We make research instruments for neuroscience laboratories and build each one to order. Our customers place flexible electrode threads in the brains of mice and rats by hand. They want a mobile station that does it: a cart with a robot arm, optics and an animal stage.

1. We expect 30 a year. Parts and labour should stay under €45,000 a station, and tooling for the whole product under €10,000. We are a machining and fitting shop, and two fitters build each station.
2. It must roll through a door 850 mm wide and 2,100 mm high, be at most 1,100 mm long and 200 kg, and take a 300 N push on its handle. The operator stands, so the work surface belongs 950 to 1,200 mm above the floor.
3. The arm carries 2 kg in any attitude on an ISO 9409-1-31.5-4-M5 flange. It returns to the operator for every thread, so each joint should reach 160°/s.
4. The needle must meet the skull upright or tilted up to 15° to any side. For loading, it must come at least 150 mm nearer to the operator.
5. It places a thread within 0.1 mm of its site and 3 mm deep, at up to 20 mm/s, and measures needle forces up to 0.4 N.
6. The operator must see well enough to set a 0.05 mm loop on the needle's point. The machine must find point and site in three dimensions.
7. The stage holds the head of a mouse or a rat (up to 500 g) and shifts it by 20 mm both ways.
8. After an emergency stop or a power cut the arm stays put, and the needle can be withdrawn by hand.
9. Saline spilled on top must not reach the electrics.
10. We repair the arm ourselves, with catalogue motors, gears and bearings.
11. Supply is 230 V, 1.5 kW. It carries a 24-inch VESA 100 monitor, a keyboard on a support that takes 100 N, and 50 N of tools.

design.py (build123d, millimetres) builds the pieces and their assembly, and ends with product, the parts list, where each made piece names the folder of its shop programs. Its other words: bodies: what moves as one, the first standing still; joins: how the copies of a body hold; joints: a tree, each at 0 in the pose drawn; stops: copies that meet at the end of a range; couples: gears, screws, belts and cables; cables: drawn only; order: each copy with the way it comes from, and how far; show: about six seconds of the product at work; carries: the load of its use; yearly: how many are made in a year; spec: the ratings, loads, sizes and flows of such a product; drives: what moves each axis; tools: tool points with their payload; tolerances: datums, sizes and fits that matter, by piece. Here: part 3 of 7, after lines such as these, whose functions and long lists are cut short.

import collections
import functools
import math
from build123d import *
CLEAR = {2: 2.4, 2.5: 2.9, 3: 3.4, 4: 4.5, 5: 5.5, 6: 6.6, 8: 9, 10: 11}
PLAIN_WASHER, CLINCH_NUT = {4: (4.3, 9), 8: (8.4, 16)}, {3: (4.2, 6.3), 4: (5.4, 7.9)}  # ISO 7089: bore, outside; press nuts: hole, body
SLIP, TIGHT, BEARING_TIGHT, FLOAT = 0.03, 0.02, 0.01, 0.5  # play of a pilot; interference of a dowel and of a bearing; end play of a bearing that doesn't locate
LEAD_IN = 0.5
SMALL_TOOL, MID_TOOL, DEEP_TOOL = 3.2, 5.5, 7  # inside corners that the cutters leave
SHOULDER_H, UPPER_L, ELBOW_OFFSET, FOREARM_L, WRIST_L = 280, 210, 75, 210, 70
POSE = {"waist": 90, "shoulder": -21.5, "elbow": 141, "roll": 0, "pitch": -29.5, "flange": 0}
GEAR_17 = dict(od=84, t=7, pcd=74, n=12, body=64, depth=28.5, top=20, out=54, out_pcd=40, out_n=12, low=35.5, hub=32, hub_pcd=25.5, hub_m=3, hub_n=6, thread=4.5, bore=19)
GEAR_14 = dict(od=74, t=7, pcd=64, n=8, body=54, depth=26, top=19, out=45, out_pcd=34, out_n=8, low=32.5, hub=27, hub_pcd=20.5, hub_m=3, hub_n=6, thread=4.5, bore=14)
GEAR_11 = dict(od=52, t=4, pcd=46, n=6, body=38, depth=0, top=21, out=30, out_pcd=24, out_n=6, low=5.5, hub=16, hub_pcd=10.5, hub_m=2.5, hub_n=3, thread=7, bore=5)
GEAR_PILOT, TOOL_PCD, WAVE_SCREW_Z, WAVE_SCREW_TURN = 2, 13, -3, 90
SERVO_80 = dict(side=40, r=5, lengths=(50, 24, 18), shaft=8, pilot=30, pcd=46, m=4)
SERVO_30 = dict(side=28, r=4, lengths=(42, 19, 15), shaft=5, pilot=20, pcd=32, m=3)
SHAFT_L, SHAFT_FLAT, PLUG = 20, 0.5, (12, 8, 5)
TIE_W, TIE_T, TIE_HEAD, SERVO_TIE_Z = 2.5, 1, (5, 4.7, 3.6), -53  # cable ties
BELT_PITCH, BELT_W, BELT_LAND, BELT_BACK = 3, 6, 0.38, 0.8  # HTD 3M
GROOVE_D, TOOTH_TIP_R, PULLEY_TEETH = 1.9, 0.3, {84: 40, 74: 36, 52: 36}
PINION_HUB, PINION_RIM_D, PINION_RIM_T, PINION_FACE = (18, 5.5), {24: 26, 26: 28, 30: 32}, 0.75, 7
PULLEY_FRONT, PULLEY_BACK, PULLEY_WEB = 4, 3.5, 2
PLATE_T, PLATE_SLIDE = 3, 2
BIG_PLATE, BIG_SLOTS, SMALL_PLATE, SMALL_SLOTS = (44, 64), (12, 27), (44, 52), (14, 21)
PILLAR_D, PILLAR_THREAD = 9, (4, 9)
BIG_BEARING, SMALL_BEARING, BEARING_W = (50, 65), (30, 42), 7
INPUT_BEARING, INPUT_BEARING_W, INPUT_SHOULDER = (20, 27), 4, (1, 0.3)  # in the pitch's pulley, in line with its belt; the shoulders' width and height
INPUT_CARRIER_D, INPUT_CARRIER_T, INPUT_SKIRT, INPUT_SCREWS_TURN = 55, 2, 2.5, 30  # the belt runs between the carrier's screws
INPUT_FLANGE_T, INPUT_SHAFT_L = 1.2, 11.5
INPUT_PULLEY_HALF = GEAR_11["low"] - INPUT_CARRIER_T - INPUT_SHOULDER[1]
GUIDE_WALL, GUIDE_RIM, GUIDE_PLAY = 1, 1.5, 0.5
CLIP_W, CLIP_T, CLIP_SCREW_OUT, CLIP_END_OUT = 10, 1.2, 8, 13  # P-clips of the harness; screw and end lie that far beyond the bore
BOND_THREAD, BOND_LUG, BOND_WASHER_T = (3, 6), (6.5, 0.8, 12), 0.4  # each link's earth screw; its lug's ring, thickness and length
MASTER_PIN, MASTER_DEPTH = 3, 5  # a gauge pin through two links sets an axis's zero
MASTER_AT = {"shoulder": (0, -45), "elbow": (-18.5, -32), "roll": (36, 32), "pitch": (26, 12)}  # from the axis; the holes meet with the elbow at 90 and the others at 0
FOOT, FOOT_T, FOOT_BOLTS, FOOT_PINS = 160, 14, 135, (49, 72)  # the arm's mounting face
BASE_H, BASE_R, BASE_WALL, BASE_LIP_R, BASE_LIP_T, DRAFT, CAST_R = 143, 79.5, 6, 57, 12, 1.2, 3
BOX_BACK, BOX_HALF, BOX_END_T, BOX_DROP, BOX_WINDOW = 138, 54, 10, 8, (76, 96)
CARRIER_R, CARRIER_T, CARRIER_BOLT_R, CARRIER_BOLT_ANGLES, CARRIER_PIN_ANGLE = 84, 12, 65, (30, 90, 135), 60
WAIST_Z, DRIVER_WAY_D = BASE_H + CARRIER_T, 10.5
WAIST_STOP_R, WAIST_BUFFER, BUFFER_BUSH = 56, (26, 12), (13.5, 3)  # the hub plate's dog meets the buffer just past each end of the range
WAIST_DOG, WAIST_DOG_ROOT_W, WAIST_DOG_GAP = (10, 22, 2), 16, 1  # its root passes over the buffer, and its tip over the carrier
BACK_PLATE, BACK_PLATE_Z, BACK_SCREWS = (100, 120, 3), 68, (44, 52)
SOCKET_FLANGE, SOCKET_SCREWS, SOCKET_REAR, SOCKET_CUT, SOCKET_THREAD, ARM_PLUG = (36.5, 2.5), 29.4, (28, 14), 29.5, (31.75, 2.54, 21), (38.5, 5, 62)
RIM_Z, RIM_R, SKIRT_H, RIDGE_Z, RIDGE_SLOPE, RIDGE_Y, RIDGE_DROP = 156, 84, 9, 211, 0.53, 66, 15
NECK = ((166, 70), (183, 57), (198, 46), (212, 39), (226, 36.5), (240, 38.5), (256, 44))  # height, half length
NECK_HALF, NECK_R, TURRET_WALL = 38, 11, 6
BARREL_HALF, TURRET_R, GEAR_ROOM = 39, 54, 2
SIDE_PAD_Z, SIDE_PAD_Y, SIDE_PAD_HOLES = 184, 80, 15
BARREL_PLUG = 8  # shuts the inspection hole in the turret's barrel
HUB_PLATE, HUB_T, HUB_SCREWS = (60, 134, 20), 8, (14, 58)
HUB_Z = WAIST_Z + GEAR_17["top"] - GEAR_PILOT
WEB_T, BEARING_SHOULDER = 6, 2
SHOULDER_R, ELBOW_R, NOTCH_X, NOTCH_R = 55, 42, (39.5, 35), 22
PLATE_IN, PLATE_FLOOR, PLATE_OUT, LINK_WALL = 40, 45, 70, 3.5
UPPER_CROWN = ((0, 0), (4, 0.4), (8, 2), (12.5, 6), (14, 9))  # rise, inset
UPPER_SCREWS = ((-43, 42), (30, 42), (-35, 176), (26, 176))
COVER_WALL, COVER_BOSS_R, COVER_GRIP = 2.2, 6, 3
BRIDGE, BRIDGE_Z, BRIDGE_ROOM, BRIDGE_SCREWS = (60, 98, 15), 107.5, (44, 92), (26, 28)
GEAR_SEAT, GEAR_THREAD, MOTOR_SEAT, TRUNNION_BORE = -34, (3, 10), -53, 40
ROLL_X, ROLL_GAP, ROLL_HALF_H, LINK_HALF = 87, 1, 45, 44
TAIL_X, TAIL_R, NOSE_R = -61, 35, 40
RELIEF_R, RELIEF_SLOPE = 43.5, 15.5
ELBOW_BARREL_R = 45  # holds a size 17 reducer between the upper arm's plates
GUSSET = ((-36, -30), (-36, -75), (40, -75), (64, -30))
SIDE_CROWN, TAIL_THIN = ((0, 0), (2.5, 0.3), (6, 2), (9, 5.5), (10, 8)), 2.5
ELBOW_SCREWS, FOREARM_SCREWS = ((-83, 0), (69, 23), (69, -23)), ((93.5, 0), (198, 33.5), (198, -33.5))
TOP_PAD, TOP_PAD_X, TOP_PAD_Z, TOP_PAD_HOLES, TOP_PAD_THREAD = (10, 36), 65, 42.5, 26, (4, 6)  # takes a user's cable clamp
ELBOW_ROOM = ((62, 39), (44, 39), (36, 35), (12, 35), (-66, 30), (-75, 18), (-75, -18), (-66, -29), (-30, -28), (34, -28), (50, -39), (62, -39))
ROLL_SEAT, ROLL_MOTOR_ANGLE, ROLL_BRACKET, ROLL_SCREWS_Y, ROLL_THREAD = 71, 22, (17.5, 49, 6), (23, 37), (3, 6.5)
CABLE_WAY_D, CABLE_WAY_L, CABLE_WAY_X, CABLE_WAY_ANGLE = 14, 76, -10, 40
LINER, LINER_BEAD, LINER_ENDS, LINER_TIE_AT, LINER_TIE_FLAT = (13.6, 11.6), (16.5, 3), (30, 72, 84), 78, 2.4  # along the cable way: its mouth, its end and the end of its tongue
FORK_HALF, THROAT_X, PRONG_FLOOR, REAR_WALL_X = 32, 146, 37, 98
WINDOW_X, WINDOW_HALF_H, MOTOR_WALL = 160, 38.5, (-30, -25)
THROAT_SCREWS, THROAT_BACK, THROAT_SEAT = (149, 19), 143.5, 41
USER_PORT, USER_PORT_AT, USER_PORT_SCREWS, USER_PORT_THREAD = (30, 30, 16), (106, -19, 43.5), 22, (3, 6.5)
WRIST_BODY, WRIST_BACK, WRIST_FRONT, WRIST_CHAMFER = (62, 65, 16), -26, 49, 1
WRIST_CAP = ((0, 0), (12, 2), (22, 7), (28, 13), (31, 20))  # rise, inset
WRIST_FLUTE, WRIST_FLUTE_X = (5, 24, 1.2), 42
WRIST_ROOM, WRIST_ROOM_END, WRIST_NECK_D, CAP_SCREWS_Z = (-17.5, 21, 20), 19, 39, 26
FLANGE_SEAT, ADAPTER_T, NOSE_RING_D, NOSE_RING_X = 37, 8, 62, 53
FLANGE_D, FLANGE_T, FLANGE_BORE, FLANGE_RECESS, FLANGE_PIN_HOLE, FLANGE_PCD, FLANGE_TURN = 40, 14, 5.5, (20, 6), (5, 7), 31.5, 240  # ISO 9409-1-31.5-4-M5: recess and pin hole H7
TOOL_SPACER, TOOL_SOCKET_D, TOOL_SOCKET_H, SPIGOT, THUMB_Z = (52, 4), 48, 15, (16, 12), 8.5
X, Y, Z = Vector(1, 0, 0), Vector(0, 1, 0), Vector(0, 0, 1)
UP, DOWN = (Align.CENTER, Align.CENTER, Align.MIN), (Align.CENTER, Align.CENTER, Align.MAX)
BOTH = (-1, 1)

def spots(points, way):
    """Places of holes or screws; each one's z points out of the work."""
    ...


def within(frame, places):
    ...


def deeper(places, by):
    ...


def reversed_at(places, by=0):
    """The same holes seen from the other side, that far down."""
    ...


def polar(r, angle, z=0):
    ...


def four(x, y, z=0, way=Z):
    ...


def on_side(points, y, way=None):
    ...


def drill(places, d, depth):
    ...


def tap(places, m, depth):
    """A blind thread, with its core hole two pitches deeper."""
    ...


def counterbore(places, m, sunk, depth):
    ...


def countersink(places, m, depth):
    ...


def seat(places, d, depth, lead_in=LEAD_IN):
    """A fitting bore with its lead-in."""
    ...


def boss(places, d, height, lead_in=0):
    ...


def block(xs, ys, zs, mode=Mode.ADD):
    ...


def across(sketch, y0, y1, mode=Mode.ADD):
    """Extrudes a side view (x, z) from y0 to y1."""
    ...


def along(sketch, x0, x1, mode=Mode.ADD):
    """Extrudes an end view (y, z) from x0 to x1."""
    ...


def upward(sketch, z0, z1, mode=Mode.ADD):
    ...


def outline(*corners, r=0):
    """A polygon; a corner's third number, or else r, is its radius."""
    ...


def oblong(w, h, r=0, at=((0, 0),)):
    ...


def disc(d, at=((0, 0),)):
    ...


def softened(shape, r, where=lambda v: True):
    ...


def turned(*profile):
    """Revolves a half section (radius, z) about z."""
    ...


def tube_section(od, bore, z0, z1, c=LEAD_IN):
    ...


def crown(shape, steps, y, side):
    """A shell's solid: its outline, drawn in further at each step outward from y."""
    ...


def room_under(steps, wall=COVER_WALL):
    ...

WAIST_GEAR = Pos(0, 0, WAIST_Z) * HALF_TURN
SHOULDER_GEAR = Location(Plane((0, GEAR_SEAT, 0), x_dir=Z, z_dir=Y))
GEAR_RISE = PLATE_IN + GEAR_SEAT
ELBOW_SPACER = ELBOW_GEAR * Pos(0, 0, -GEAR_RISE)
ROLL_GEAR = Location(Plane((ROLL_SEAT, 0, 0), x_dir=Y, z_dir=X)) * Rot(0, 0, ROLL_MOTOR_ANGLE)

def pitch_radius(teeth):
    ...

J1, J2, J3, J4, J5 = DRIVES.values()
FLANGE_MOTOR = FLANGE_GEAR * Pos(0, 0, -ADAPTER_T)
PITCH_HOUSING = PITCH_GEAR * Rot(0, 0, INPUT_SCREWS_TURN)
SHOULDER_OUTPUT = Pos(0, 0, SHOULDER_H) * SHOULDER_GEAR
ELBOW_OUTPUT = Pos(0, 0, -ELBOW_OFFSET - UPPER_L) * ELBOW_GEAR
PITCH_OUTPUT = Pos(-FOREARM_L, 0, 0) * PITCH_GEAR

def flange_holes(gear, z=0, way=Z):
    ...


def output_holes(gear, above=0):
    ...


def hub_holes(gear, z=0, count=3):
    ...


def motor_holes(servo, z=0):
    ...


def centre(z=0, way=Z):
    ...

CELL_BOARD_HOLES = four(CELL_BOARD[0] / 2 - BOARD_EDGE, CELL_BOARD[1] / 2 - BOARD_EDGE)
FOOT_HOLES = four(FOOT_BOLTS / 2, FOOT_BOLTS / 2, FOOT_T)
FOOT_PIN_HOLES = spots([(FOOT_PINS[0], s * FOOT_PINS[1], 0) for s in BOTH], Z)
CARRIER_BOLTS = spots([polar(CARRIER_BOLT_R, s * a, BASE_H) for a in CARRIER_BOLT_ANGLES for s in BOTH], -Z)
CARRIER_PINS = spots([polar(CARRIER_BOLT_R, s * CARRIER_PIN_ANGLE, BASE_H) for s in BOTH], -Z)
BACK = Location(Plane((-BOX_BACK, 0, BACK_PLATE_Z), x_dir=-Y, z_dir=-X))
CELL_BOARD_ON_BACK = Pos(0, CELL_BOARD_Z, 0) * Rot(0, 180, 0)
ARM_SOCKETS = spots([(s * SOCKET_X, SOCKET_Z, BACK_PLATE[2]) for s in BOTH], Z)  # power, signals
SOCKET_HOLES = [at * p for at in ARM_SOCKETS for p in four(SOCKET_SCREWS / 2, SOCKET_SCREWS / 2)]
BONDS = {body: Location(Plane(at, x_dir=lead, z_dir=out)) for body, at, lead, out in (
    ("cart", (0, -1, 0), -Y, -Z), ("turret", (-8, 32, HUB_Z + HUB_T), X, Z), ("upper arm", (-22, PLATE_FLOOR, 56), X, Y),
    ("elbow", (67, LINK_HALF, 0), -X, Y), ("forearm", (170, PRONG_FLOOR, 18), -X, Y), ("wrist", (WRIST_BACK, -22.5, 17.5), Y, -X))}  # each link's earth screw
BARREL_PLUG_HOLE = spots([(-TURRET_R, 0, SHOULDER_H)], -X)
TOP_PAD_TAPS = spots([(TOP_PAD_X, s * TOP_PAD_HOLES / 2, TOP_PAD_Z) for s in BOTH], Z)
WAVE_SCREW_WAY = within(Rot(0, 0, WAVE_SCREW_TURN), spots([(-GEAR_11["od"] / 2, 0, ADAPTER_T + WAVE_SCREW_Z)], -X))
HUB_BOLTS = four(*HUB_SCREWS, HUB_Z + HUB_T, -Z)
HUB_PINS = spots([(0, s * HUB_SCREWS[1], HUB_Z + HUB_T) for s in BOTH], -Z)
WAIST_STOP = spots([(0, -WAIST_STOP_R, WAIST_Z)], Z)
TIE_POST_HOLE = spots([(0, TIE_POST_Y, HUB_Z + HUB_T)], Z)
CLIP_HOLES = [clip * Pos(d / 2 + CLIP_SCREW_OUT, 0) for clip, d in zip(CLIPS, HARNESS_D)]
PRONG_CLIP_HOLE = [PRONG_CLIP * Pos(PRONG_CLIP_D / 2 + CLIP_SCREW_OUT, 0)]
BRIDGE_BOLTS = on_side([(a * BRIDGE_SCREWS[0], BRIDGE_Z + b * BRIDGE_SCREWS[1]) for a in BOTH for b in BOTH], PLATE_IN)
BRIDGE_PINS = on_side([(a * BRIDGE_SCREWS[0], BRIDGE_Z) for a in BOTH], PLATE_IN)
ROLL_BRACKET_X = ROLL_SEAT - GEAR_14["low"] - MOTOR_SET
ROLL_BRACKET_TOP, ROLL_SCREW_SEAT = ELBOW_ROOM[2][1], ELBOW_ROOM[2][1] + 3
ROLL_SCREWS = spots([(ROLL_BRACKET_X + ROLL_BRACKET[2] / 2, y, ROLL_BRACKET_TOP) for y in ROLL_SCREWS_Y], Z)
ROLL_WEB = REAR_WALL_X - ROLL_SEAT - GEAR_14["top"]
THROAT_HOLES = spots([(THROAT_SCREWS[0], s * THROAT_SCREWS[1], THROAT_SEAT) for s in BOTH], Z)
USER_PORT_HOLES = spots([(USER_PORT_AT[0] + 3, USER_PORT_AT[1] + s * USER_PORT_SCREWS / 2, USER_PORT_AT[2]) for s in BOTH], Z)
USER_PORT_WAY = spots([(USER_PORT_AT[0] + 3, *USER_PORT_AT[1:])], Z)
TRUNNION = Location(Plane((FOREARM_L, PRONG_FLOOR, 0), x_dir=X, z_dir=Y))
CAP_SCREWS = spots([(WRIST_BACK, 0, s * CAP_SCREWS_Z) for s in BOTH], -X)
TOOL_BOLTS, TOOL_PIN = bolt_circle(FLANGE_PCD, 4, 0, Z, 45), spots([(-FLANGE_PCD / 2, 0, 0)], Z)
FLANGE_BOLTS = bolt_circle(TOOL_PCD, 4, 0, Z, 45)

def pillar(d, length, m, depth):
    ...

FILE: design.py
def groove_blend(teeth):
    """The radius on which a groove and the round tips beside it have their centres, and the angle between them."""
    r = pitch_radius(teeth) - BELT_LAND - TOOTH_TIP_R
    return r, 2 * math.degrees(math.asin((GROOVE_D / 2 + TOOTH_TIP_R) / (2 * r)))


def toothed(teeth):
    (r, blend), step = groove_blend(teeth), 360 / teeth
    tip = r + TOOTH_TIP_R
    with BuildSketch() as sketch:
        with BuildLine():
            for angle in (k * step for k in range(teeth)):
                middle = Vector(polar(r, angle))
                flanks = [middle + (Vector(polar(r, angle + s * blend)) - middle).normalized() * (GROOVE_D / 2) for s in BOTH]
                RadiusArc(polar(tip, angle - blend), flanks[0], -TOOTH_TIP_R)
                ThreePointArc(flanks[0], polar(r - GROOVE_D / 2, angle), flanks[1])
                RadiusArc(flanks[1], polar(tip, angle + blend), -TOOTH_TIP_R)
                RadiusArc(polar(tip, angle + blend), polar(tip, angle + step - blend), -tip)
        make_face()
    return sketch.sketch


def make_pinion(drive):
    low = PINION_HUB[1] + PINION_RIM_T
    with BuildPart() as pinion:
        boss(centre(), *PINION_HUB)
        boss(centre(PINION_HUB[1]) + centre(low + PINION_FACE), PINION_RIM_D[drive.pinion_teeth], PINION_RIM_T)
        upward(toothed(drive.pinion_teeth), low, low + PINION_FACE)
        drill(centre(0, -Z), drive.servo["shaft"] + 0.02, SHAFT_L)
        drill(spots([(PINION_HUB[0] / 2, 0, PINION_HUB[1] / 2)], X), 3, PINION_HUB[0] / 2)
    return pinion.part


def make_belt(drive):
    length, tooth = BELT_PITCH * drive.belt_teeth, ((-0.85, 0), (-0.75, 0.65), (-0.3, 1.1), (0.3, 1.1), (0.75, 0.65), (0.85, 0))
    inside = [drive.belt_point((k * BELT_PITCH + s) % length, 0.04 - BELT_LAND - h) for k in range(drive.belt_teeth) for s, h in tooth]
    upper = [drive.belt_point(0, BELT_BACK), drive.belt_point(drive.run, BELT_BACK)]
    lower = [(x, -y) for x, y in upper]
    with BuildPart() as belt:
        with BuildSketch():
            with BuildLine():
                Line(*upper)
                ThreePointArc(upper[1], (drive.centres + drive.r2 + BELT_BACK, 0), lower[1])
                Line(lower[1], lower[0])
                ThreePointArc(lower[0], (-drive.r1 - BELT_BACK, 0), upper[0])
            make_face()
            Polygon(*inside[::-1], align=None, mode=Mode.SUBTRACT)
        extrude(amount=BELT_W / 2, both=True)
    return belt.part


def make_bearing_ring(size, outer, width=BEARING_W):
    middle = sum(size) / 2
    with BuildPart() as ring:
        turned(*(tube_section(size[1], middle + 0.1, 0, width, 0.3) if outer else tube_section(middle, size[0], 0, width, 0.3)))
        with Locations((0, 0, width / 2)):
            Torus(middle / 2, width / 4 + 0.05 * outer, mode=Mode.SUBTRACT if outer else Mode.ADD)
    return ring.part


# ======== Made drive parts ========
def pulley(g):
    with BuildPart() as wheel:
        upward(toothed(PULLEY_TEETH[g["od"]]), -PULLEY_BACK, PULLEY_FRONT)
        seat(centre(PULLEY_FRONT), g["hub"] + SLIP, PULLEY_FRONT)
        drill(centre(-PULLEY_BACK, -Z), g["hub"] + 0.4, PULLEY_BACK - PULLEY_WEB)
        drill(centre(), g["bore"] + 0.2, PULLEY_WEB)
        drill(hub_holes(g, -PULLEY_WEB), CLEAR[g["hub_m"]], PULLEY_WEB)
    return wheel.part


def make_large_pulley():
    return pulley(GEAR_17)


def make_middle_pulley():
    return pulley(GEAR_14)


def make_small_pulley():
    """A cup that runs on its own bearing, so that the belt's pull stays off the wave generator."""
    g, half = GEAR_11, INPUT_PULLEY_HALF
    with BuildPart() as wheel:
        upward(toothed(PULLEY_TEETH[g["od"]]), -half, half)
        seat(centre(half), INPUT_BEARING[1] - BEARING_TIGHT, INPUT_BEARING_W, 0.3)
        drill(centre(half), INPUT_BEARING[1] - 2 * INPUT_SHOULDER[0], half + INPUT_FLANGE_T)
        drill(centre(half), g["bore"] + SLIP, 2 * half)
        drill(hub_holes(g, -half), CLEAR[g["hub_m"]], half)
    return wheel.part

def make_pitch_input_carrier():
    """Its skirt centres it on the reducer's flange, and its nose carries the pulley's bearing."""
    r, flange, bore, nose = INPUT_CARRIER_D / 2, (GEAR_11["od"] + SLIP) / 2, GEAR_11["hub"] / 2 + 0.3, (INPUT_BEARING[0] + BEARING_TIGHT) / 2
    face, shoulder = -INPUT_CARRIER_T, -INPUT_CARRIER_T - INPUT_SHOULDER[1]
    end = shoulder - INPUT_BEARING_W + 0.1
    with BuildPart() as carrier:
        turned((bore, 0), (flange, 0), (flange, INPUT_SKIRT - LEAD_IN), (flange + LEAD_IN, INPUT_SKIRT), (r, INPUT_SKIRT), (r, face), (nose + INPUT_SHOULDER[0], face), (nose + INPUT_SHOULDER[0], shoulder),
               (nose, shoulder), (nose, end + 0.3), (nose - 0.3, end), (bore, end))
        drill(flange_holes(GEAR_11), CLEAR[3], INPUT_CARRIER_T)
    return carrier.part


def make_pitch_input_shaft():
    """Stands for a motor's shaft in the wave generator's bore, and centres the pulley on it."""
    g = GEAR_11
    with BuildPart() as shaft:
        boss(centre(0, -Z), g["hub"], INPUT_FLANGE_T)
        boss(centre(0, -Z), g["bore"], INPUT_PULLEY_HALF, 0.3)
        boss(centre(), g["bore"], INPUT_SHAFT_L, 0.3)
        block((-g["bore"], SHAFT_FLAT - g["bore"] / 2), (-g["bore"], g["bore"]), (0, INPUT_SHAFT_L), Mode.SUBTRACT)
        drill(hub_holes(g, -INPUT_FLANGE_T), CLEAR[g["hub_m"]], INPUT_FLANGE_T)
    return shaft.part


def motor_plate(size, slots, m, servo):
    with BuildPart() as plate:
        upward(oblong(*size, 3), 0, PLATE_T)
        drill(centre(PLATE_T), servo["pilot"] + 0.3, PLATE_T)
        drill(motor_holes(servo, PLATE_T), CLEAR[servo["m"]], PLATE_T)
        upward(oblong(CLEAR[m] + PLATE_SLIDE, CLEAR[m], CLEAR[m], [(a * slots[0], b * slots[1]) for a in BOTH for b in BOTH]), 0, PLATE_T, Mode.SUBTRACT)  # belt tension
    return plate.part


def make_large_motor_plate():
    return motor_plate(BIG_PLATE, BIG_SLOTS, 4, SERVO_80)


def make_small_motor_plate():
    return motor_plate(SMALL_PLATE, SMALL_SLOTS, 3, SERVO_30)


WAIST_PILLAR_L = BASE_H - J1.motor_at.position.Z - PLATE_T


def make_motor_pillar():
    return pillar(PILLAR_D, WAIST_PILLAR_L, *PILLAR_THREAD)


def cable_guide(g, web):
    """Lines a reducer's spinning bore and the web beyond it; its rim is trapped on the output."""
    r, low, bush, top = g["bore"] / 2 - GUIDE_PLAY, -g["top"] - g["low"] - 8, g["bore"] / 2, web + 0.5
    with BuildPart() as guide:
        turned((r - GUIDE_WALL, low), (r, low), (r, 0), (guide_rim_d(g) / 2, 0), (guide_rim_d(g) / 2, GUIDE_RIM), (bush, GUIDE_RIM), (bush, top - LEAD_IN), (bush - LEAD_IN, top),
               (r - GUIDE_WALL + LEAD_IN, top), (r - GUIDE_WALL, top - LEAD_IN))
    return guide.part


def guide_rim_d(g):
    return g["bore"] + 11


def make_waist_cable_guide():
    return cable_guide(GEAR_17, HUB_T - GEAR_PILOT)


def make_roll_cable_guide():
    return cable_guide(GEAR_14, ROLL_WEB)


def master_hole(name, face, shift=0):
    """A mastering hole in a face at y (x, at the roll); shift: how far the axis lies from the link's origin."""
    u, v = MASTER_AT[name]
    if name == "roll":
        return spots([(face, u, v)], X)
    return on_side([(u + shift, v) if name == "pitch" else (u, v + shift)], face)


def output_seat(frame, g, web, hollow=False):
    """A link's pilot and screw holes on a reducer's output."""
    seat(within(frame, centre(g["top"] - GEAR_PILOT, -Z)), g["out"] + SLIP, GEAR_PILOT)
    drill(within(frame, output_holes(g, web)), CLEAR[3], web)
    if hollow:
        drill(within(frame, centre(g["top"], -Z)), guide_rim_d(g) + 0.1, GUIDE_RIM)
        drill(within(frame, centre(g["top"], -Z)), g["bore"] + 0.2, web)


# ======== Base ========
def taper(height):
    return height * math.tan(math.radians(DRAFT))


def base_outside(stock=0):
    with BuildPart() as body:
        with Locations((0, 0, -stock)):
            Cone(BASE_R + taper(stock), BASE_R - taper(BASE_H + stock), BASE_H + 2 * stock, align=UP)
        extrude(Plane.XY.offset(-stock) * oblong(FOOT + 2 * taper(stock), FOOT + 2 * taper(stock), 10), amount=FOOT_T + stock, taper=DRAFT)
        back = BOX_BACK + (stock and stock + taper(BASE_H))
        loft([Plane.XY.offset(z) * outline((0, -half), (0, half), (lean - back, half, stock), (lean - back, -half, stock))
              for z, half, lean in ((-stock, BOX_HALF + taper(stock), 0), (BASE_H + stock, BOX_HALF - taper(BASE_H + stock), stock and taper(BASE_H)))])
        across(outline((-CARRIER_R, BASE_H + 9), (-CARRIER_R - 1, BASE_H - 1), (-BOX_BACK - 12, BASE_H - BOX_DROP - 1.5), (-BOX_BACK - 12, BASE_H + 9)), -FOOT, FOOT, Mode.SUBTRACT)
    return body.part


def base_inside(stock=0):
    ceiling, r = BASE_H - BASE_LIP_T, BASE_R - BASE_WALL
    with BuildPart() as room:
        turned((0, -stock), (r, -stock), (r - taper(ceiling), ceiling, 1), (BASE_LIP_R, ceiling), (BASE_LIP_R, BASE_H + stock), (0, BASE_H + stock))
        along(oblong(2 * (BOX_HALF - BASE_WALL - 2), ceiling - 10, 6, [(0, ceiling / 2 + 3)]), BOX_END_T - BOX_BACK, -40)
        fillet(room.faces().sort_by(Axis.X)[0].edges(), CAST_R)
        along(oblong(*BOX_WINDOW, 8, [(0, BACK_PLATE_Z)]), -BOX_BACK - 3 * stock, -40)
        upward(oblong(50, BIG_PLATE[1] + 6, 6, [(-J1.centres, 0)]), 20, BASE_H + stock)  # passes the motor plate
    return room.part


def make_base():
    with BuildPart() as base:
        add(base_outside())
        add(base_inside(), mode=Mode.SUBTRACT)
        drill(FOOT_HOLES, 10.1, FOOT_T)
        drill(reversed_at(FOOT_PIN_HOLES), 6 + SLIP, FOOT_T)
        drill(reversed_at(CARRIER_BOLTS), CLEAR[5], BASE_LIP_T)
        drill(reversed_at(CARRIER_PINS), 5 + SLIP, BASE_LIP_T)
        tap(within(BACK, four(*BACK_SCREWS)), 4, 7.5)
    return base.part


def make_connector_plate():
    with BuildPart() as plate:
        upward(oblong(BACK_PLATE[0], BACK_PLATE[1], 5), 0, BACK_PLATE[2])
        drill(four(*BACK_SCREWS, BACK_PLATE[2]), CLEAR[4], BACK_PLATE[2])
        drill(ARM_SOCKETS, SOCKET_CUT, BACK_PLATE[2])
        drill([*SOCKET_HOLES, *within(CELL_BOARD_ON_BACK, CELL_BOARD_HOLES), BONDS["cart"]], 3, BACK_PLATE[2])
    return plate.part


def make_arm_socket():
    side, t = SOCKET_FLANGE
    with BuildPart() as socket:
        upward(oblong(side, side, 3), 0, t)
        boss(centre(0, -Z), *SOCKET_REAR)
        boss(centre(), SOCKET_THREAD[0], SOCKET_THREAD[2])
        drill(four(SOCKET_SCREWS / 2, SOCKET_SCREWS / 2, t), CLEAR[3], t)
    return socket.part


def make_arm_plug():
    (ring, start, end), (thread, _, face) = ARM_PLUG, SOCKET_THREAD
    with BuildPart() as plug:
        turned((thread / 2, start), (ring / 2, start), (ring / 2, 30), (15, 30), (15, end - 10), (9, end), (0, end), (0, face), (thread / 2, face))
    return plug.part


WAIST_MOTOR_HOLES = within(J1.motor_at, four(*BIG_SLOTS, PLATE_T + WAIST_PILLAR_L + CARRIER_T))
DRIVER_WAYS = within(Rot(0, 0, POSE["waist"]), four(*HUB_SCREWS, WAIST_Z))  # to the turret's screws


def make_waist_carrier():
    with BuildPart() as carrier:
        turned(*tube_section(2 * CARRIER_R, GEAR_17["body"] + SLIP, BASE_H, WAIST_Z))
        drill(within(WAIST_GEAR, flange_holes(GEAR_17)), 3, CARRIER_T)
        drill(CARRIER_BOLTS, 5, CARRIER_T)
        drill(CARRIER_PINS, 5 - TIGHT, CARRIER_T)
        countersink(WAIST_MOTOR_HOLES, 4, CARRIER_T)
        drill(DRIVER_WAYS, DRIVER_WAY_D, CARRIER_T)
        drill(WAIST_STOP, 8, CARRIER_T)
    return carrier.part


def make_waist_buffer():
    with BuildPart() as buffer:
        turned(*tube_section(WAIST_BUFFER[0], BUFFER_BUSH[0], 0, WAIST_BUFFER[1]))
    return buffer.part


def make_waist_buffer_bush():
    with BuildPart() as bush:
        upward(disc(BUFFER_BUSH[0]) - disc(PLAIN_WASHER[8][0]), 0, BUFFER_BUSH[1])
    return bush.part


# ======== Turret ========
WAIST_OUTPUT = Pos(0, 0, WAIST_Z)


def make_hub_plate():
    tip = WAIST_Z + WAIST_DOG_GAP
    with BuildPart() as plate:
        upward(oblong(*HUB_PLATE), HUB_Z, HUB_Z + HUB_T)
        upward(oblong(WAIST_DOG_ROOT_W, *WAIST_DOG[1:], [(0, WAIST_STOP_R)]), HUB_Z, tip + WAIST_BUFFER[1])
        upward(oblong(*WAIST_DOG, [(0, WAIST_STOP_R)]), HUB_Z, tip)
        output_seat(WAIST_OUTPUT, GEAR_17, HUB_T - GEAR_PILOT, hollow=True)
        drill(reversed_at(HUB_BOLTS), CLEAR[5], HUB_T)
        drill(reversed_at(HUB_PINS), 5 - TIGHT, HUB_Z + HUB_T - tip)
        drill([BONDS["turret"]], BOND_THREAD[0], HUB_T)
        drill(TIE_POST_HOLE, 3, HUB_T)
    return plate.part


def ridge(top, low):
    """The roof that clears the upper arm at both ends of its swing."""
    reach = RIM_R + 10
    return outline((-reach, low), (reach, low), (reach, top + 3 - RIDGE_SLOPE * reach), (0, top + 3, 22), (-reach, top + 3 - RIDGE_SLOPE * reach))


def turret_skirt(wall, low):
    top = RIDGE_Z - 1.15 * wall
    with BuildPart() as skirt:
        loft([Plane.XZ.offset(y) * ridge(z, low - 40) for y, z in ((-RIM_R - 2, top - RIDGE_DROP - 2), (-RIDGE_Y, top - 2), (0, top), (RIDGE_Y, top - 2), (RIM_R + 2, top - RIDGE_DROP - 2))], ruled=True)
        revolve(Plane.XZ * outline((0, low), (RIM_R - wall, low), (RIM_R - wall, RIM_Z + SKIRT_H), (RIM_R - wall - 6, RIDGE_Z + 5), (0, RIDGE_Z + 5)), axis=Axis.Z, mode=Mode.INTERSECT)
    return skirt.part


def turret_neck(wall, rows):
    half, lean = NECK_HALF - wall, 1.5
    return Solid.make_loft([(Plane.XY.offset(z) * outline((w - wall, 0), (w - wall - lean, half, NECK_R - wall), (lean + wall - w, half, NECK_R - wall), (wall - w, 0),
                                                         (lean + wall - w, -half, NECK_R - wall), (w - wall - lean, -half, NECK_R - wall))).faces()[0].outer_wire() for z, w in rows])


@functools.cache
def turret_outside(stock=0):
    with BuildPart() as body:
        add(turret_skirt(0, RIM_Z - stock))
        add(turret_neck(0, NECK))
        with Locations(*on_side([(0, SHOULDER_H)], 0, 1), *on_side([(0, SHOULDER_H)], 0, -1)):
            Cone(TURRET_R + 0.5, TURRET_R + 0.5 - taper(BARREL_HALF + stock), BARREL_HALF + stock, align=UP)
    return body.part


BARREL_WEB = GEAR_SEAT + GEAR_17["top"] + WEB_T


@functools.cache
def turret_inside(stock=0):
    near_wall, far_wall = BARREL_WEB + 3, BARREL_HALF - BEARING_W - 3
    with BuildPart() as room:
        add(turret_skirt(TURRET_WALL, RIM_Z - 1 - stock))
        upward(oblong(2 * NECK[4][1] - 2 * TURRET_WALL - 2, 2 * (NECK_HALF - TURRET_WALL), 8), HUB_Z, SHOULDER_H - TURRET_R + 2)
        loft([Plane.XY.offset(z) * oblong(2 * (w - TURRET_WALL - 3), 2 * (NECK_HALF - TURRET_WALL) - 1, 8) for z, w in ((NECK[1][0] - 8, NECK[1][1] + 6), NECK[2], (NECK[3][0] + 6, NECK[4][1]))])
        upward(oblong(2 * NECK[4][1] - 2 * TURRET_WALL - 4, far_wall - near_wall - 2, 6, [(0, (far_wall + near_wall) / 2)]), HUB_Z, SHOULDER_H - 20)  # cable way
        ring = outline((0, near_wall), (TURRET_R - TURRET_WALL, near_wall, CAST_R), (TURRET_R - TURRET_WALL, far_wall, CAST_R), (0, far_wall))
        revolve(Plane.XY.offset(SHOULDER_H) * ring, axis=Axis((0, 0, SHOULDER_H), Y))
        for s in BOTH:
            upward(oblong(48, 50, 6, [(0, s * (HUB_SCREWS[1] + 14))]), HUB_Z + HUB_T - 3, RIDGE_Z, Mode.SUBTRACT)  # pads for the hub plate
    return room.part


def barrel_bores(frame, g, web):
    """A barrel's insides: room for the reducer and its seat on one side, the bearing on the other."""
    far = within(frame, centre(BARREL_HALF - frame.position.Y))
    drill(within(frame, centre(-BARREL_HALF - frame.position.Y, -Z)), g["od"] + GEAR_ROOM, BARREL_HALF + frame.position.Y + g["top"] - GEAR_PILOT)
    output_seat(frame, g, web)
    drill(far, BIG_BEARING[1] - 2 * BEARING_SHOULDER, BARREL_HALF - frame.position.Y - g["top"] - web)
    seat(far, BIG_BEARING[1] - BEARING_TIGHT, BEARING_W)


def make_turret():
    with BuildPart() as turret:
        add(turret_outside())
        add(turret_inside(), mode=Mode.SUBTRACT)
        upward(oblong(HUB_PLATE[0] + 2, HUB_PLATE[1] + 2, HUB_PLATE[2] + 1), RIM_Z, HUB_Z + HUB_T, Mode.SUBTRACT)
        tap(HUB_BOLTS, 5, 10)
        drill(HUB_PINS, 5 + SLIP, 9)
        barrel_bores(SHOULDER_OUTPUT, GEAR_17, WEB_T)
        drill(master_hole("shoulder", BARREL_HALF, SHOULDER_H), MASTER_PIN + SLIP, MASTER_DEPTH)
        drill(deeper(BARREL_PLUG_HOLE, -1), BARREL_PLUG, TURRET_WALL + 2)
        for s in BOTH:
            across(oblong(SIDE_PAD_HOLES + 11, 11, 11, [(0, SIDE_PAD_Z)]), s * SIDE_PAD_Y, s * RIM_R, Mode.SUBTRACT)
            tap(on_side([(a * SIDE_PAD_HOLES / 2, SIDE_PAD_Z) for a in BOTH], s * SIDE_PAD_Y), 4, 6)
    return turret.part


# ======== Upper arm ========
def upper_outline(inset=0):
    big, small, lean = SHOULDER_R - inset, ELBOW_R - inset, math.asin((SHOULDER_R - ELBOW_R) / UPPER_L)
    low, high = NOTCH_X[0] - inset, NOTCH_X[1] - inset
    notch = [(low, math.sqrt(big ** 2 - low ** 2)), (high, UPPER_L - math.sqrt(small ** 2 - high ** 2))]
    back = [(-big * math.cos(lean), big * math.sin(lean)), (-small * math.cos(lean), UPPER_L + small * math.sin(lean))]
    with BuildSketch() as sketch:
        with BuildLine():
            ThreePointArc(back[0], (0, -big), notch[0])
            Line(*notch)
            ThreePointArc(notch[1], (0, UPPER_L + small), back[1])
            Line(back[1], back[0])
        make_face()
        fillet([v for v in sketch.vertices() if v.X > 0], NOTCH_R + inset)
    return sketch.sketch


def upper_pocket():
    r = SMALL_TOOL
    with BuildSketch() as pocket:
        add(upper_outline(LINK_WALL + r))
        for x, z in UPPER_SCREWS:
            add(oblong(40 + 2 * r, 2 * (COVER_BOSS_R - 1 + r), 40, [(x + math.copysign(15, x), z)]), mode=Mode.SUBTRACT)
        offset(amount=r)
    return pocket.sketch


def make_upper_arm_drive_half():
    with BuildPart() as half:
        across(upper_outline(), -PLATE_OUT, -PLATE_IN)
        across(oblong(*BRIDGE, [(0, BRIDGE_Z)]), -PLATE_IN, PLATE_IN)
        across(upper_pocket(), -PLATE_OUT, MOTOR_SEAT, Mode.SUBTRACT)
        across(disc(GEAR_17["body"] + 8), MOTOR_SEAT, -PLATE_FLOOR - 2, Mode.SUBTRACT)
        boss(on_side([(0, 0)], -PLATE_IN, 1), GEAR_17["od"], GEAR_RISE)
        for drive, face in ((J2, SHOULDER_GEAR), (J3, ELBOW_SPACER)):
            seat(within(face, centre()), GEAR_17["body"] + SLIP, 20)
            tap(within(face, flange_holes(GEAR_17)), *GEAR_THREAD)
            tap(within(drive.motor_at, four(*BIG_SLOTS)), 4, 8)
        across(oblong(*BRIDGE_ROOM, DEEP_TOOL - 0.5, [(0, BRIDGE_Z)]), MOTOR_SEAT, PLATE_IN, Mode.SUBTRACT)
        tap(BRIDGE_BOLTS, 4, 10)
        drill(BRIDGE_PINS, 4 - TIGHT, 8)
        tap(on_side(UPPER_SCREWS, -PLATE_OUT), 4, 9)
    return half.part


def make_elbow_reducer_spacer():
    """A ring of its own: no cutter reaches down between a boss here and the bridge."""
    with BuildPart() as spacer:
        turned(*tube_section(GEAR_17["od"], GEAR_17["body"] + 0.2, 0, GEAR_RISE))
        drill(flange_holes(GEAR_17, GEAR_RISE), CLEAR[3], GEAR_RISE)
    return spacer.part


def make_upper_arm_cable_half():
    axes = [(0, 0), (0, UPPER_L)]
    with BuildPart() as half:
        across(upper_outline(), PLATE_IN, PLATE_OUT)
        across(upper_pocket(), PLATE_FLOOR, PLATE_OUT, Mode.SUBTRACT)
        boss(on_side(axes, PLATE_IN, -1), BIG_BEARING[0] + 5, PLATE_IN - BARREL_HALF - FLOAT)
        boss(on_side(axes, BARREL_HALF + FLOAT, -1), BIG_BEARING[0] - SLIP, BEARING_W + FLOAT, LEAD_IN)  # hollow trunnions; the reducers opposite locate the joints
        seat(on_side(axes, PLATE_FLOOR), TRUNNION_BORE, 20)
        across(oblong(BRIDGE_ROOM[0] - 8, BRIDGE_ROOM[1] - 8, DEEP_TOOL, [(0, BRIDGE_Z)]), PLATE_IN, PLATE_FLOOR, Mode.SUBTRACT)  # to the motors' sockets
        drill(reversed_at(BRIDGE_BOLTS), CLEAR[4], PLATE_FLOOR - PLATE_IN)
        drill(reversed_at(BRIDGE_PINS), 4 + SLIP, PLATE_FLOOR - PLATE_IN)
        tap(on_side(UPPER_SCREWS, PLATE_OUT), 4, 9)
        drill(CLIP_HOLES, 4, PLATE_FLOOR - PLATE_IN)
        drill([BONDS["upper arm"]], BOND_THREAD[0], PLATE_FLOOR - PLATE_IN)
        drill(master_hole("shoulder", PLATE_FLOOR) + master_hole("elbow", PLATE_FLOOR, UPPER_L), MASTER_PIN + SLIP, PLATE_FLOOR - PLATE_IN)
    return half.part


def make_harness_clip(d):
    middle, end = d / 2 + CLIP_T, d / 2 + CLIP_END_OUT
    with BuildPart() as clip:
        across(disc(2 * middle, [(0, middle)]) + outline((0, 0), (end, 0), (end, 2 * CLIP_T), (0, 2 * CLIP_T)) - disc(d, [(0, middle)]), -CLIP_W / 2, CLIP_W / 2)
        drill(spots([(d / 2 + CLIP_SCREW_OUT, 0, 2 * CLIP_T)], Z), 4.4, 2 * CLIP_T)
    return clip.part


def side_cover(outside, inside, screws, y, side):
    with BuildPart() as cover:
        add(outside)
        room = inside - [Plane.XZ * Pos(x, z) * Cylinder(COVER_BOSS_R, 4 * PLATE_OUT, mode=Mode.PRIVATE) for x, z in screws]
        add(room, mode=Mode.SUBTRACT)
        counterbore(on_side(screws, side * (y + 20)), 4, 20 - COVER_GRIP, 20)
    return cover.part


def upper_cover(side):
    return side_cover(crown(upper_outline, UPPER_CROWN, PLATE_OUT, side), crown(upper_outline, room_under(UPPER_CROWN), PLATE_OUT, side), UPPER_SCREWS, PLATE_OUT, side)


def make_upper_arm_drive_cover():
    return upper_cover(-1)


def make_upper_arm_cable_cover():
    return upper_cover(1)


# ======== Elbow and forearm ========
def capsule(flat, x, r, inset, flat_inset=0):
    """From the roll seam, tapering to a round end about x."""
    way, h, r = math.copysign(1, x - flat), ROLL_HALF_H - inset, r - inset
    start = flat + way * flat_inset
    lean = math.asin((h - r) / abs(x - start))
    touch = (x + way * r * math.sin(lean), r * math.cos(lean))
    with BuildSketch() as sketch:
        with BuildLine():
            Polyline(touch, (start, h), (start, -h), (touch[0], -touch[1]))
            ThreePointArc((touch[0], -touch[1]), (x + way * r, 0), touch)
        make_face()
    return sketch.sketch


def elbow_outline(inset=0, flat_inset=0):
    return capsule(ROLL_X, TAIL_X, TAIL_R, inset, flat_inset)


def forearm_outline(inset=0, flat_inset=0):
    return capsule(ROLL_X + ROLL_GAP, FOREARM_L, NOSE_R, inset, flat_inset)


def relief(more=0):
    """What the top of the upper arm sweeps."""
    r, slope = RELIEF_R + more, math.radians(RELIEF_SLOPE)
    top = r / math.cos(slope) - ELBOW_OFFSET
    return outline((-ROLL_X, top - ROLL_X * math.tan(slope)), (0, top, r), (ROLL_X, top - ROLL_X * math.tan(slope)), (0, -ELBOW_OFFSET))


CABLE_WAY = Pos(CABLE_WAY_X, BARREL_HALF, -ELBOW_OFFSET - 3) * Rot(180 + CABLE_WAY_ANGLE, 0, 0)


def make_elbow():
    with BuildPart() as elbow:
        across(softened(elbow_outline() + disc(2 * ELBOW_BARREL_R, [(0, -ELBOW_OFFSET)]) + outline(*GUSSET), MID_TOOL + 1, lambda v: v.X < ROLL_X - 1 and v.Y < -TAIL_R - 1), -BARREL_HALF, BARREL_HALF)
        for s in BOTH:
            across(elbow_outline() - relief(), s * BARREL_HALF, s * LINK_HALF)
            tap(on_side(ELBOW_SCREWS, s * LINK_HALF), 4, 8.5)
        across(outline(*ELBOW_ROOM, r=MID_TOOL), -LINK_HALF, LINK_HALF, Mode.SUBTRACT)
        barrel_bores(ELBOW_OUTPUT, GEAR_17, WEB_T)
        drill([CABLE_WAY], CABLE_WAY_D, CABLE_WAY_L)
        drill(spots([(ROLL_X, 0, 0)], X), GEAR_14["od"] + GEAR_ROOM, ROLL_X - ROLL_SEAT)
        seat(within(ROLL_GEAR, centre()), GEAR_14["body"] + SLIP, ROLL_SEAT - ELBOW_ROOM[0][0] + MID_TOOL)
        tap(within(ROLL_GEAR, flange_holes(GEAR_14)), 3, 6)
        slots = [(p.position.X, p.position.Y) for p in ROLL_SCREWS]
        upward(oblong(8, 26, 8, [(slots[0][0], sum(ROLL_SCREWS_Y) / 2)]), ROLL_SCREW_SEAT, ROLL_HALF_H, Mode.SUBTRACT)
        upward(oblong(CLEAR[3], CLEAR[3] + PLATE_SLIDE, CLEAR[3], slots), ROLL_BRACKET_TOP, ROLL_HALF_H, Mode.SUBTRACT)  # belt tension
        upward(oblong(*TOP_PAD, TOP_PAD[0], [(TOP_PAD_X, 0)]), TOP_PAD_Z, ROLL_HALF_H, Mode.SUBTRACT)
        tap(TOP_PAD_TAPS, *TOP_PAD_THREAD)
        tap([BONDS["elbow"]], *BOND_THREAD)
        drill(master_hole("elbow", BARREL_HALF, -ELBOW_OFFSET) + master_hole("roll", ROLL_X), MASTER_PIN + SLIP, MASTER_DEPTH)
    return elbow.part


def make_elbow_cable_liner():
    """Keeps the harness off the cable way's sharp edges; tied to its tongue, the harness is anchored between the elbow's loop and the roll's coil."""
    (r, bore), (bead, bead_l), (mouth, end, tongue) = [d / 2 for d in LINER], LINER_BEAD, [-s for s in LINER_ENDS]
    with BuildPart() as liner:
        turned((bore, mouth, 1.5), (bead / 2, mouth, 0.8), (bead / 2, mouth - bead_l), (r, mouth - bead_l), (r, tongue), (bore, tongue, 0.8))
        block((-r, r), (-r, 0), (end, tongue), Mode.SUBTRACT)
        with Locations((0, 0, -LINER_TIE_AT)):  # the tie's notches
            Box(2 * r, LINER_TIE_FLAT, TIE_W + 0.5, mode=Mode.SUBTRACT)
    return liner.part


def make_roll_motor_bracket():
    low = J4.motor_at.position.Z - SERVO_30["side"] / 2 - 2
    with BuildPart() as bracket:
        along(outline((ROLL_BRACKET[0], low, 3), (ROLL_BRACKET[1], low, 3), (ROLL_BRACKET[1], ROLL_BRACKET_TOP - 6, 3), (LINK_HALF - 2, ROLL_BRACKET_TOP), (ROLL_BRACKET[0], ROLL_BRACKET_TOP)),
              ROLL_BRACKET_X, ROLL_BRACKET_X + ROLL_BRACKET[2])
        drill(within(J4.motor_at, centre(ROLL_BRACKET[2])), SERVO_30["pilot"] + SLIP, ROLL_BRACKET[2])
        drill(within(J4.motor_at, motor_holes(SERVO_30, ROLL_BRACKET[2])), CLEAR[3], ROLL_BRACKET[2])
        tap(ROLL_SCREWS, *ROLL_THREAD)
    return bracket.part


def elbow_cover(side):
    def thinned(solid, less):  # the cover's face falls toward the tail
        top = LINK_HALF + SIDE_CROWN[-1][0] - less
        return solid - extrude(outline((0, side * top), (2 * TAIL_X, side * (top - 2 * TAIL_THIN)), (2 * TAIL_X, side * 70), (0, side * 70)), amount=60, both=True, mode=Mode.PRIVATE)

    def sweep_of(more):
        return extrude(Plane.XZ * relief(more), amount=70, both=True, mode=Mode.PRIVATE)

    outside = thinned(crown(elbow_outline, SIDE_CROWN, LINK_HALF, side), 0) - sweep_of(0)
    inside = thinned(crown(lambda inset: elbow_outline(inset, COVER_WALL), room_under(SIDE_CROWN), LINK_HALF, side), COVER_WALL) - sweep_of(COVER_WALL)
    return side_cover(outside, inside, ELBOW_SCREWS, LINK_HALF, side)


def make_elbow_near_cover():
    return elbow_cover(-1)


def make_elbow_far_cover():
    return elbow_cover(1)


def fork_slot():
    return oblong(2 * FOREARM_L, 2 * FORK_HALF, 2 * FORK_HALF, [(THROAT_X + FOREARM_L, 0)])

def make_forearm():
    rear = ROLL_X + ROLL_GAP
    bosses = [oblong(9, 30, 9, [(x, z + math.copysign(10.5, z))]) for x, z in FOREARM_SCREWS[1:]]
    with BuildPart() as forearm:
        across(forearm_outline(), -LINK_HALF, LINK_HALF)
        upward(fork_slot(), -ROLL_HALF_H, ROLL_HALF_H, Mode.SUBTRACT)
        for s in BOTH:
            across(softened(forearm_outline(LINK_WALL, REAR_WALL_X - rear) - bosses, 2.2), s * PRONG_FLOOR, s * LINK_HALF, Mode.SUBTRACT)
            tap(on_side(FOREARM_SCREWS, s * LINK_HALF), 4, 8)
        across(oblong(WINDOW_X - REAR_WALL_X, 2 * WINDOW_HALF_H, DEEP_TOOL, [((WINDOW_X + REAR_WALL_X) / 2, 0)]), MOTOR_WALL[1], PRONG_FLOOR, Mode.SUBTRACT)
        across(oblong(WINDOW_X - 6 - REAR_WALL_X, 2 * WINDOW_HALF_H, DEEP_TOOL, [((WINDOW_X - 6 + REAR_WALL_X) / 2, 0)]), -PRONG_FLOOR, MOTOR_WALL[0], Mode.SUBTRACT)
        across(oblong(SERVO_30["side"] + 4, SERVO_30["side"] + 2, 4.5, [(J5.motor_at.position.X, 0)]), *MOTOR_WALL, Mode.SUBTRACT)
        drill(within(J5.motor_at, four(*SMALL_SLOTS)), 3, MOTOR_WALL[1] - MOTOR_WALL[0])
        for prong in (TRUNNION, PITCH_HOUSING * Pos(0, 0, GEAR_11["t"]) * Rot(180, 0, 0)):
            seat([prong], GEAR_11["body"] + SLIP, PRONG_FLOOR - FORK_HALF)
            drill(within(prong, flange_holes(GEAR_11)), 3, PRONG_FLOOR - FORK_HALF)
        output_seat(ROLL_GEAR, GEAR_14, ROLL_WEB, hollow=True)
        drill(deeper(THROAT_HOLES, -5), 6.6, 5)
        drill(THROAT_HOLES, 3.2, THROAT_SEAT - WINDOW_HALF_H)
        upward(oblong(USER_PORT[0] + 1, USER_PORT[1] + 1, SMALL_TOOL, [USER_PORT_AT[:2]]), USER_PORT_AT[2], ROLL_HALF_H, Mode.SUBTRACT)
        tap(USER_PORT_HOLES, *USER_PORT_THREAD)
        drill(USER_PORT_WAY, 9, USER_PORT_AT[2] - WINDOW_HALF_H)
        drill([BONDS["forearm"]], BOND_THREAD[0], PRONG_FLOOR - MOTOR_WALL[1] - FORK_HALF)
        drill(PRONG_CLIP_HOLE, 4, PRONG_FLOOR - MOTOR_WALL[1] - FORK_HALF)
        drill(master_hole("roll", REAR_WALL_X + 1) + master_hole("pitch", PRONG_FLOOR, FOREARM_L), MASTER_PIN + SLIP, REAR_WALL_X + 1 - rear)
    return forearm.part


def make_forearm_cover():
    outside = crown(forearm_outline, SIDE_CROWN, LINK_HALF, 1)
    inside = crown(lambda inset: forearm_outline(inset, COVER_WALL), room_under(SIDE_CROWN), LINK_HALF, 1)
    return side_cover(outside, inside, FOREARM_SCREWS, LINK_HALF, 1)


def make_throat_cover():
    with BuildPart() as cover:
        upward(outline((THROAT_BACK, MOTOR_WALL[1]), (WINDOW_X - 5, MOTOR_WALL[1]), (WINDOW_X - 5, -MOTOR_WALL[1]), (THROAT_BACK, -MOTOR_WALL[1])) - fork_slot(), 0.4 - WINDOW_HALF_H, WINDOW_HALF_H)
        across(outline(*[(WINDOW_X - x, z) for x, z in ((0, 20), (DEEP_TOOL, WINDOW_HALF_H - 2), (DEEP_TOOL, 45), (0, 45))]), -FORK_HALF, FORK_HALF, Mode.SUBTRACT)
        across(outline(*[(WINDOW_X - x, -z) for x, z in ((0, 20), (DEEP_TOOL, WINDOW_HALF_H - 2), (DEEP_TOOL, 45), (0, 45))]), -FORK_HALF, FORK_HALF, Mode.SUBTRACT)
        drill(deeper(THROAT_HOLES, THROAT_SEAT - WINDOW_HALF_H), 2.3, 9)
    return cover.part


def make_user_connector():
    with BuildPart() as port:
        upward(oblong(USER_PORT[0], USER_PORT[1], 3, [USER_PORT_AT[:2]]), USER_PORT_AT[2], USER_PORT_AT[2] + USER_PORT[2])
        boss(reversed_at(USER_PORT_WAY), 8.6, USER_PORT_AT[2] - WINDOW_HALF_H + 1)  # bush for its lead
        counterbore(deeper(USER_PORT_HOLES, -USER_PORT[2]), 3, USER_PORT[2] - 5, USER_PORT[2])
    return port.part


# ======== Wrist ========
def wrist_outline(inset=0):
    return oblong(WRIST_BODY[0] - 2 * inset, WRIST_BODY[1] - 2 * inset, WRIST_BODY[2] - inset / 3)


def make_wrist():
    half, face = WRIST_BODY[0] / 2, FLANGE_SEAT - ADAPTER_T
    with BuildPart() as wrist:
        along(wrist_outline(), WRIST_BACK, WRIST_FRONT)
        chamfer(wrist.faces().sort_by(Axis.X)[-1].edges(), WRIST_CHAMFER)
        seat(spots([(WRIST_FRONT, 0, 0)], X), GEAR_11["od"] + SLIP, WRIST_FRONT - face)
        along(disc(WRIST_NECK_D), WRIST_ROOM_END, face, Mode.SUBTRACT)  # passes the motor with its plug and tie
        along(oblong(WRIST_ROOM[1] - WRIST_ROOM[0], 2 * WRIST_ROOM[2], MID_TOOL - 0.3, [((WRIST_ROOM[0] + WRIST_ROOM[1]) / 2, 0)]), WRIST_BACK, WRIST_ROOM_END, Mode.SUBTRACT)
        tap(within(FLANGE_MOTOR, flange_holes(GEAR_11)), 3, 7)
        drill(on_side([(0, 0)], -half), GEAR_11["body"] + 1, half + PITCH_OUTPUT.position.Y + GEAR_11["top"] - GEAR_PILOT)
        output_seat(PITCH_OUTPUT, GEAR_11, PITCH_WEB)
        drill(on_side([(0, 0)], half), SMALL_BEARING[1] - 2 * BEARING_SHOULDER - 1, half - WRIST_ROOM[1] + 3)
        seat(on_side([(0, 0)], half), SMALL_BEARING[1] - BEARING_TIGHT, BEARING_W)
        tap(CAP_SCREWS, 3, 7)
        tap([BONDS["wrist"]], *BOND_THREAD)
        drill(master_hole("pitch", half), MASTER_PIN + SLIP, MASTER_DEPTH)
        for s in BOTH:
            across(oblong(*WRIST_FLUTE[:2], WRIST_FLUTE[0], [(WRIST_FLUTE_X, 0)]), s * (half - WRIST_FLUTE[2]), s * half, Mode.SUBTRACT)
    return wrist.part


PITCH_WEB = WRIST_ROOM[0] - PITCH_OUTPUT.position.Y - GEAR_11["top"]


def make_wrist_cap():
    with BuildPart() as cap:
        loft([Plane.YZ.offset(WRIST_BACK - rise) * wrist_outline(inset) for rise, inset in WRIST_CAP])
        room = loft([Plane.YZ.offset(WRIST_BACK - rise) * wrist_outline(inset) for rise, inset in room_under(WRIST_CAP, 2.6)], mode=Mode.PRIVATE)
        add(room - [p * Cylinder(5, 60, mode=Mode.PRIVATE) for p in CAP_SCREWS], mode=Mode.SUBTRACT)
        counterbore(deeper(CAP_SCREWS, -40), 3, 34, 40)
    return cap.part


def make_wrist_trunnion():
    pilot, step, end = FORK_HALF - PRONG_FLOOR, WRIST_BODY[0] / 2 + FLOAT - PRONG_FLOOR, WRIST_BODY[0] / 2 - BEARING_W - PRONG_FLOOR
    r, bore = (SMALL_BEARING[0] - SLIP) / 2, 11
    with BuildPart() as trunnion:
        turned((bore, end), (r - LEAD_IN, end), (r, end + LEAD_IN), (r, step), (r + 2, step), (r + 2, pilot), (GEAR_11["body"] / 2 - LEAD_IN, pilot), (GEAR_11["body"] / 2, pilot + LEAD_IN),
               (GEAR_11["body"] / 2, 0), (GEAR_11["od"] / 2, 0), (GEAR_11["od"] / 2, GEAR_11["t"]), (bore + 3, GEAR_11["t"]), (bore, GEAR_11["t"] - 3))
        drill(flange_holes(GEAR_11, GEAR_11["t"]), CLEAR[3], GEAR_11["t"])
    return trunnion.part


def make_flange_motor_adapter():
    with BuildPart() as adapter:
        turned(*tube_section(GEAR_11["od"], SERVO_30["pilot"] + SLIP, 0, ADAPTER_T))
        drill(flange_holes(GEAR_11, ADAPTER_T), CLEAR[3], ADAPTER_T)
        counterbore(motor_holes(SERVO_30, ADAPTER_T), 3, 4, ADAPTER_T)
        drill(WAVE_SCREW_WAY, CLEAR[3], GEAR_11["od"] / 2)
    return adapter.part


NOSE_RING_H = NOSE_RING_X - FLANGE_SEAT - GEAR_11["t"]


def make_nose_ring():
    step, r, bore = WRIST_FRONT + 0.5 - FLANGE_SEAT - GEAR_11["t"], GEAR_11["od"] / 2, GEAR_11["body"] / 2 + 0.1
    with BuildPart() as ring:
        turned((bore, 0), (r - LEAD_IN, 0), (r, LEAD_IN), (r, step), (NOSE_RING_D / 2, step), (NOSE_RING_D / 2, NOSE_RING_H - 1), (NOSE_RING_D / 2 - 1, NOSE_RING_H), (bore, NOSE_RING_H))
        drill(flange_holes(GEAR_11, NOSE_RING_H), CLEAR[3], NOSE_RING_H)
    return ring.part


FLANGE_BOLT_SUNK = FLANGE_RECESS[1] + 3.2


def make_tool_flange():
    with BuildPart() as flange:
        turned(*tube_section(FLANGE_D, 0, -FLANGE_T, 0))
        seat(centre(), *FLANGE_RECESS)
        seat(centre(-FLANGE_T, -Z), GEAR_11["out"] + SLIP, GEAR_PILOT)
        drill(centre(), FLANGE_BORE, FLANGE_T)
        counterbore(FLANGE_BOLTS, 3, FLANGE_BOLT_SUNK, FLANGE_T)
        tap(TOOL_BOLTS, 5, 8)
        drill(TOOL_PIN, *FLANGE_PIN_HOLE)
    return flange.part


# ======== Electrode inserter ========
def make_tool_spacer():
    with BuildPart() as washer:
        upward(disc(TOOL_SPACER[0]) - disc(FLANGE_RECESS[0] + 0.3), 0, TOOL_SPACER[1])
        drill(deeper(TOOL_BOLTS + TOOL_PIN, -TOOL_SPACER[1]), CLEAR[5], TOOL_SPACER[1])
    return washer.part
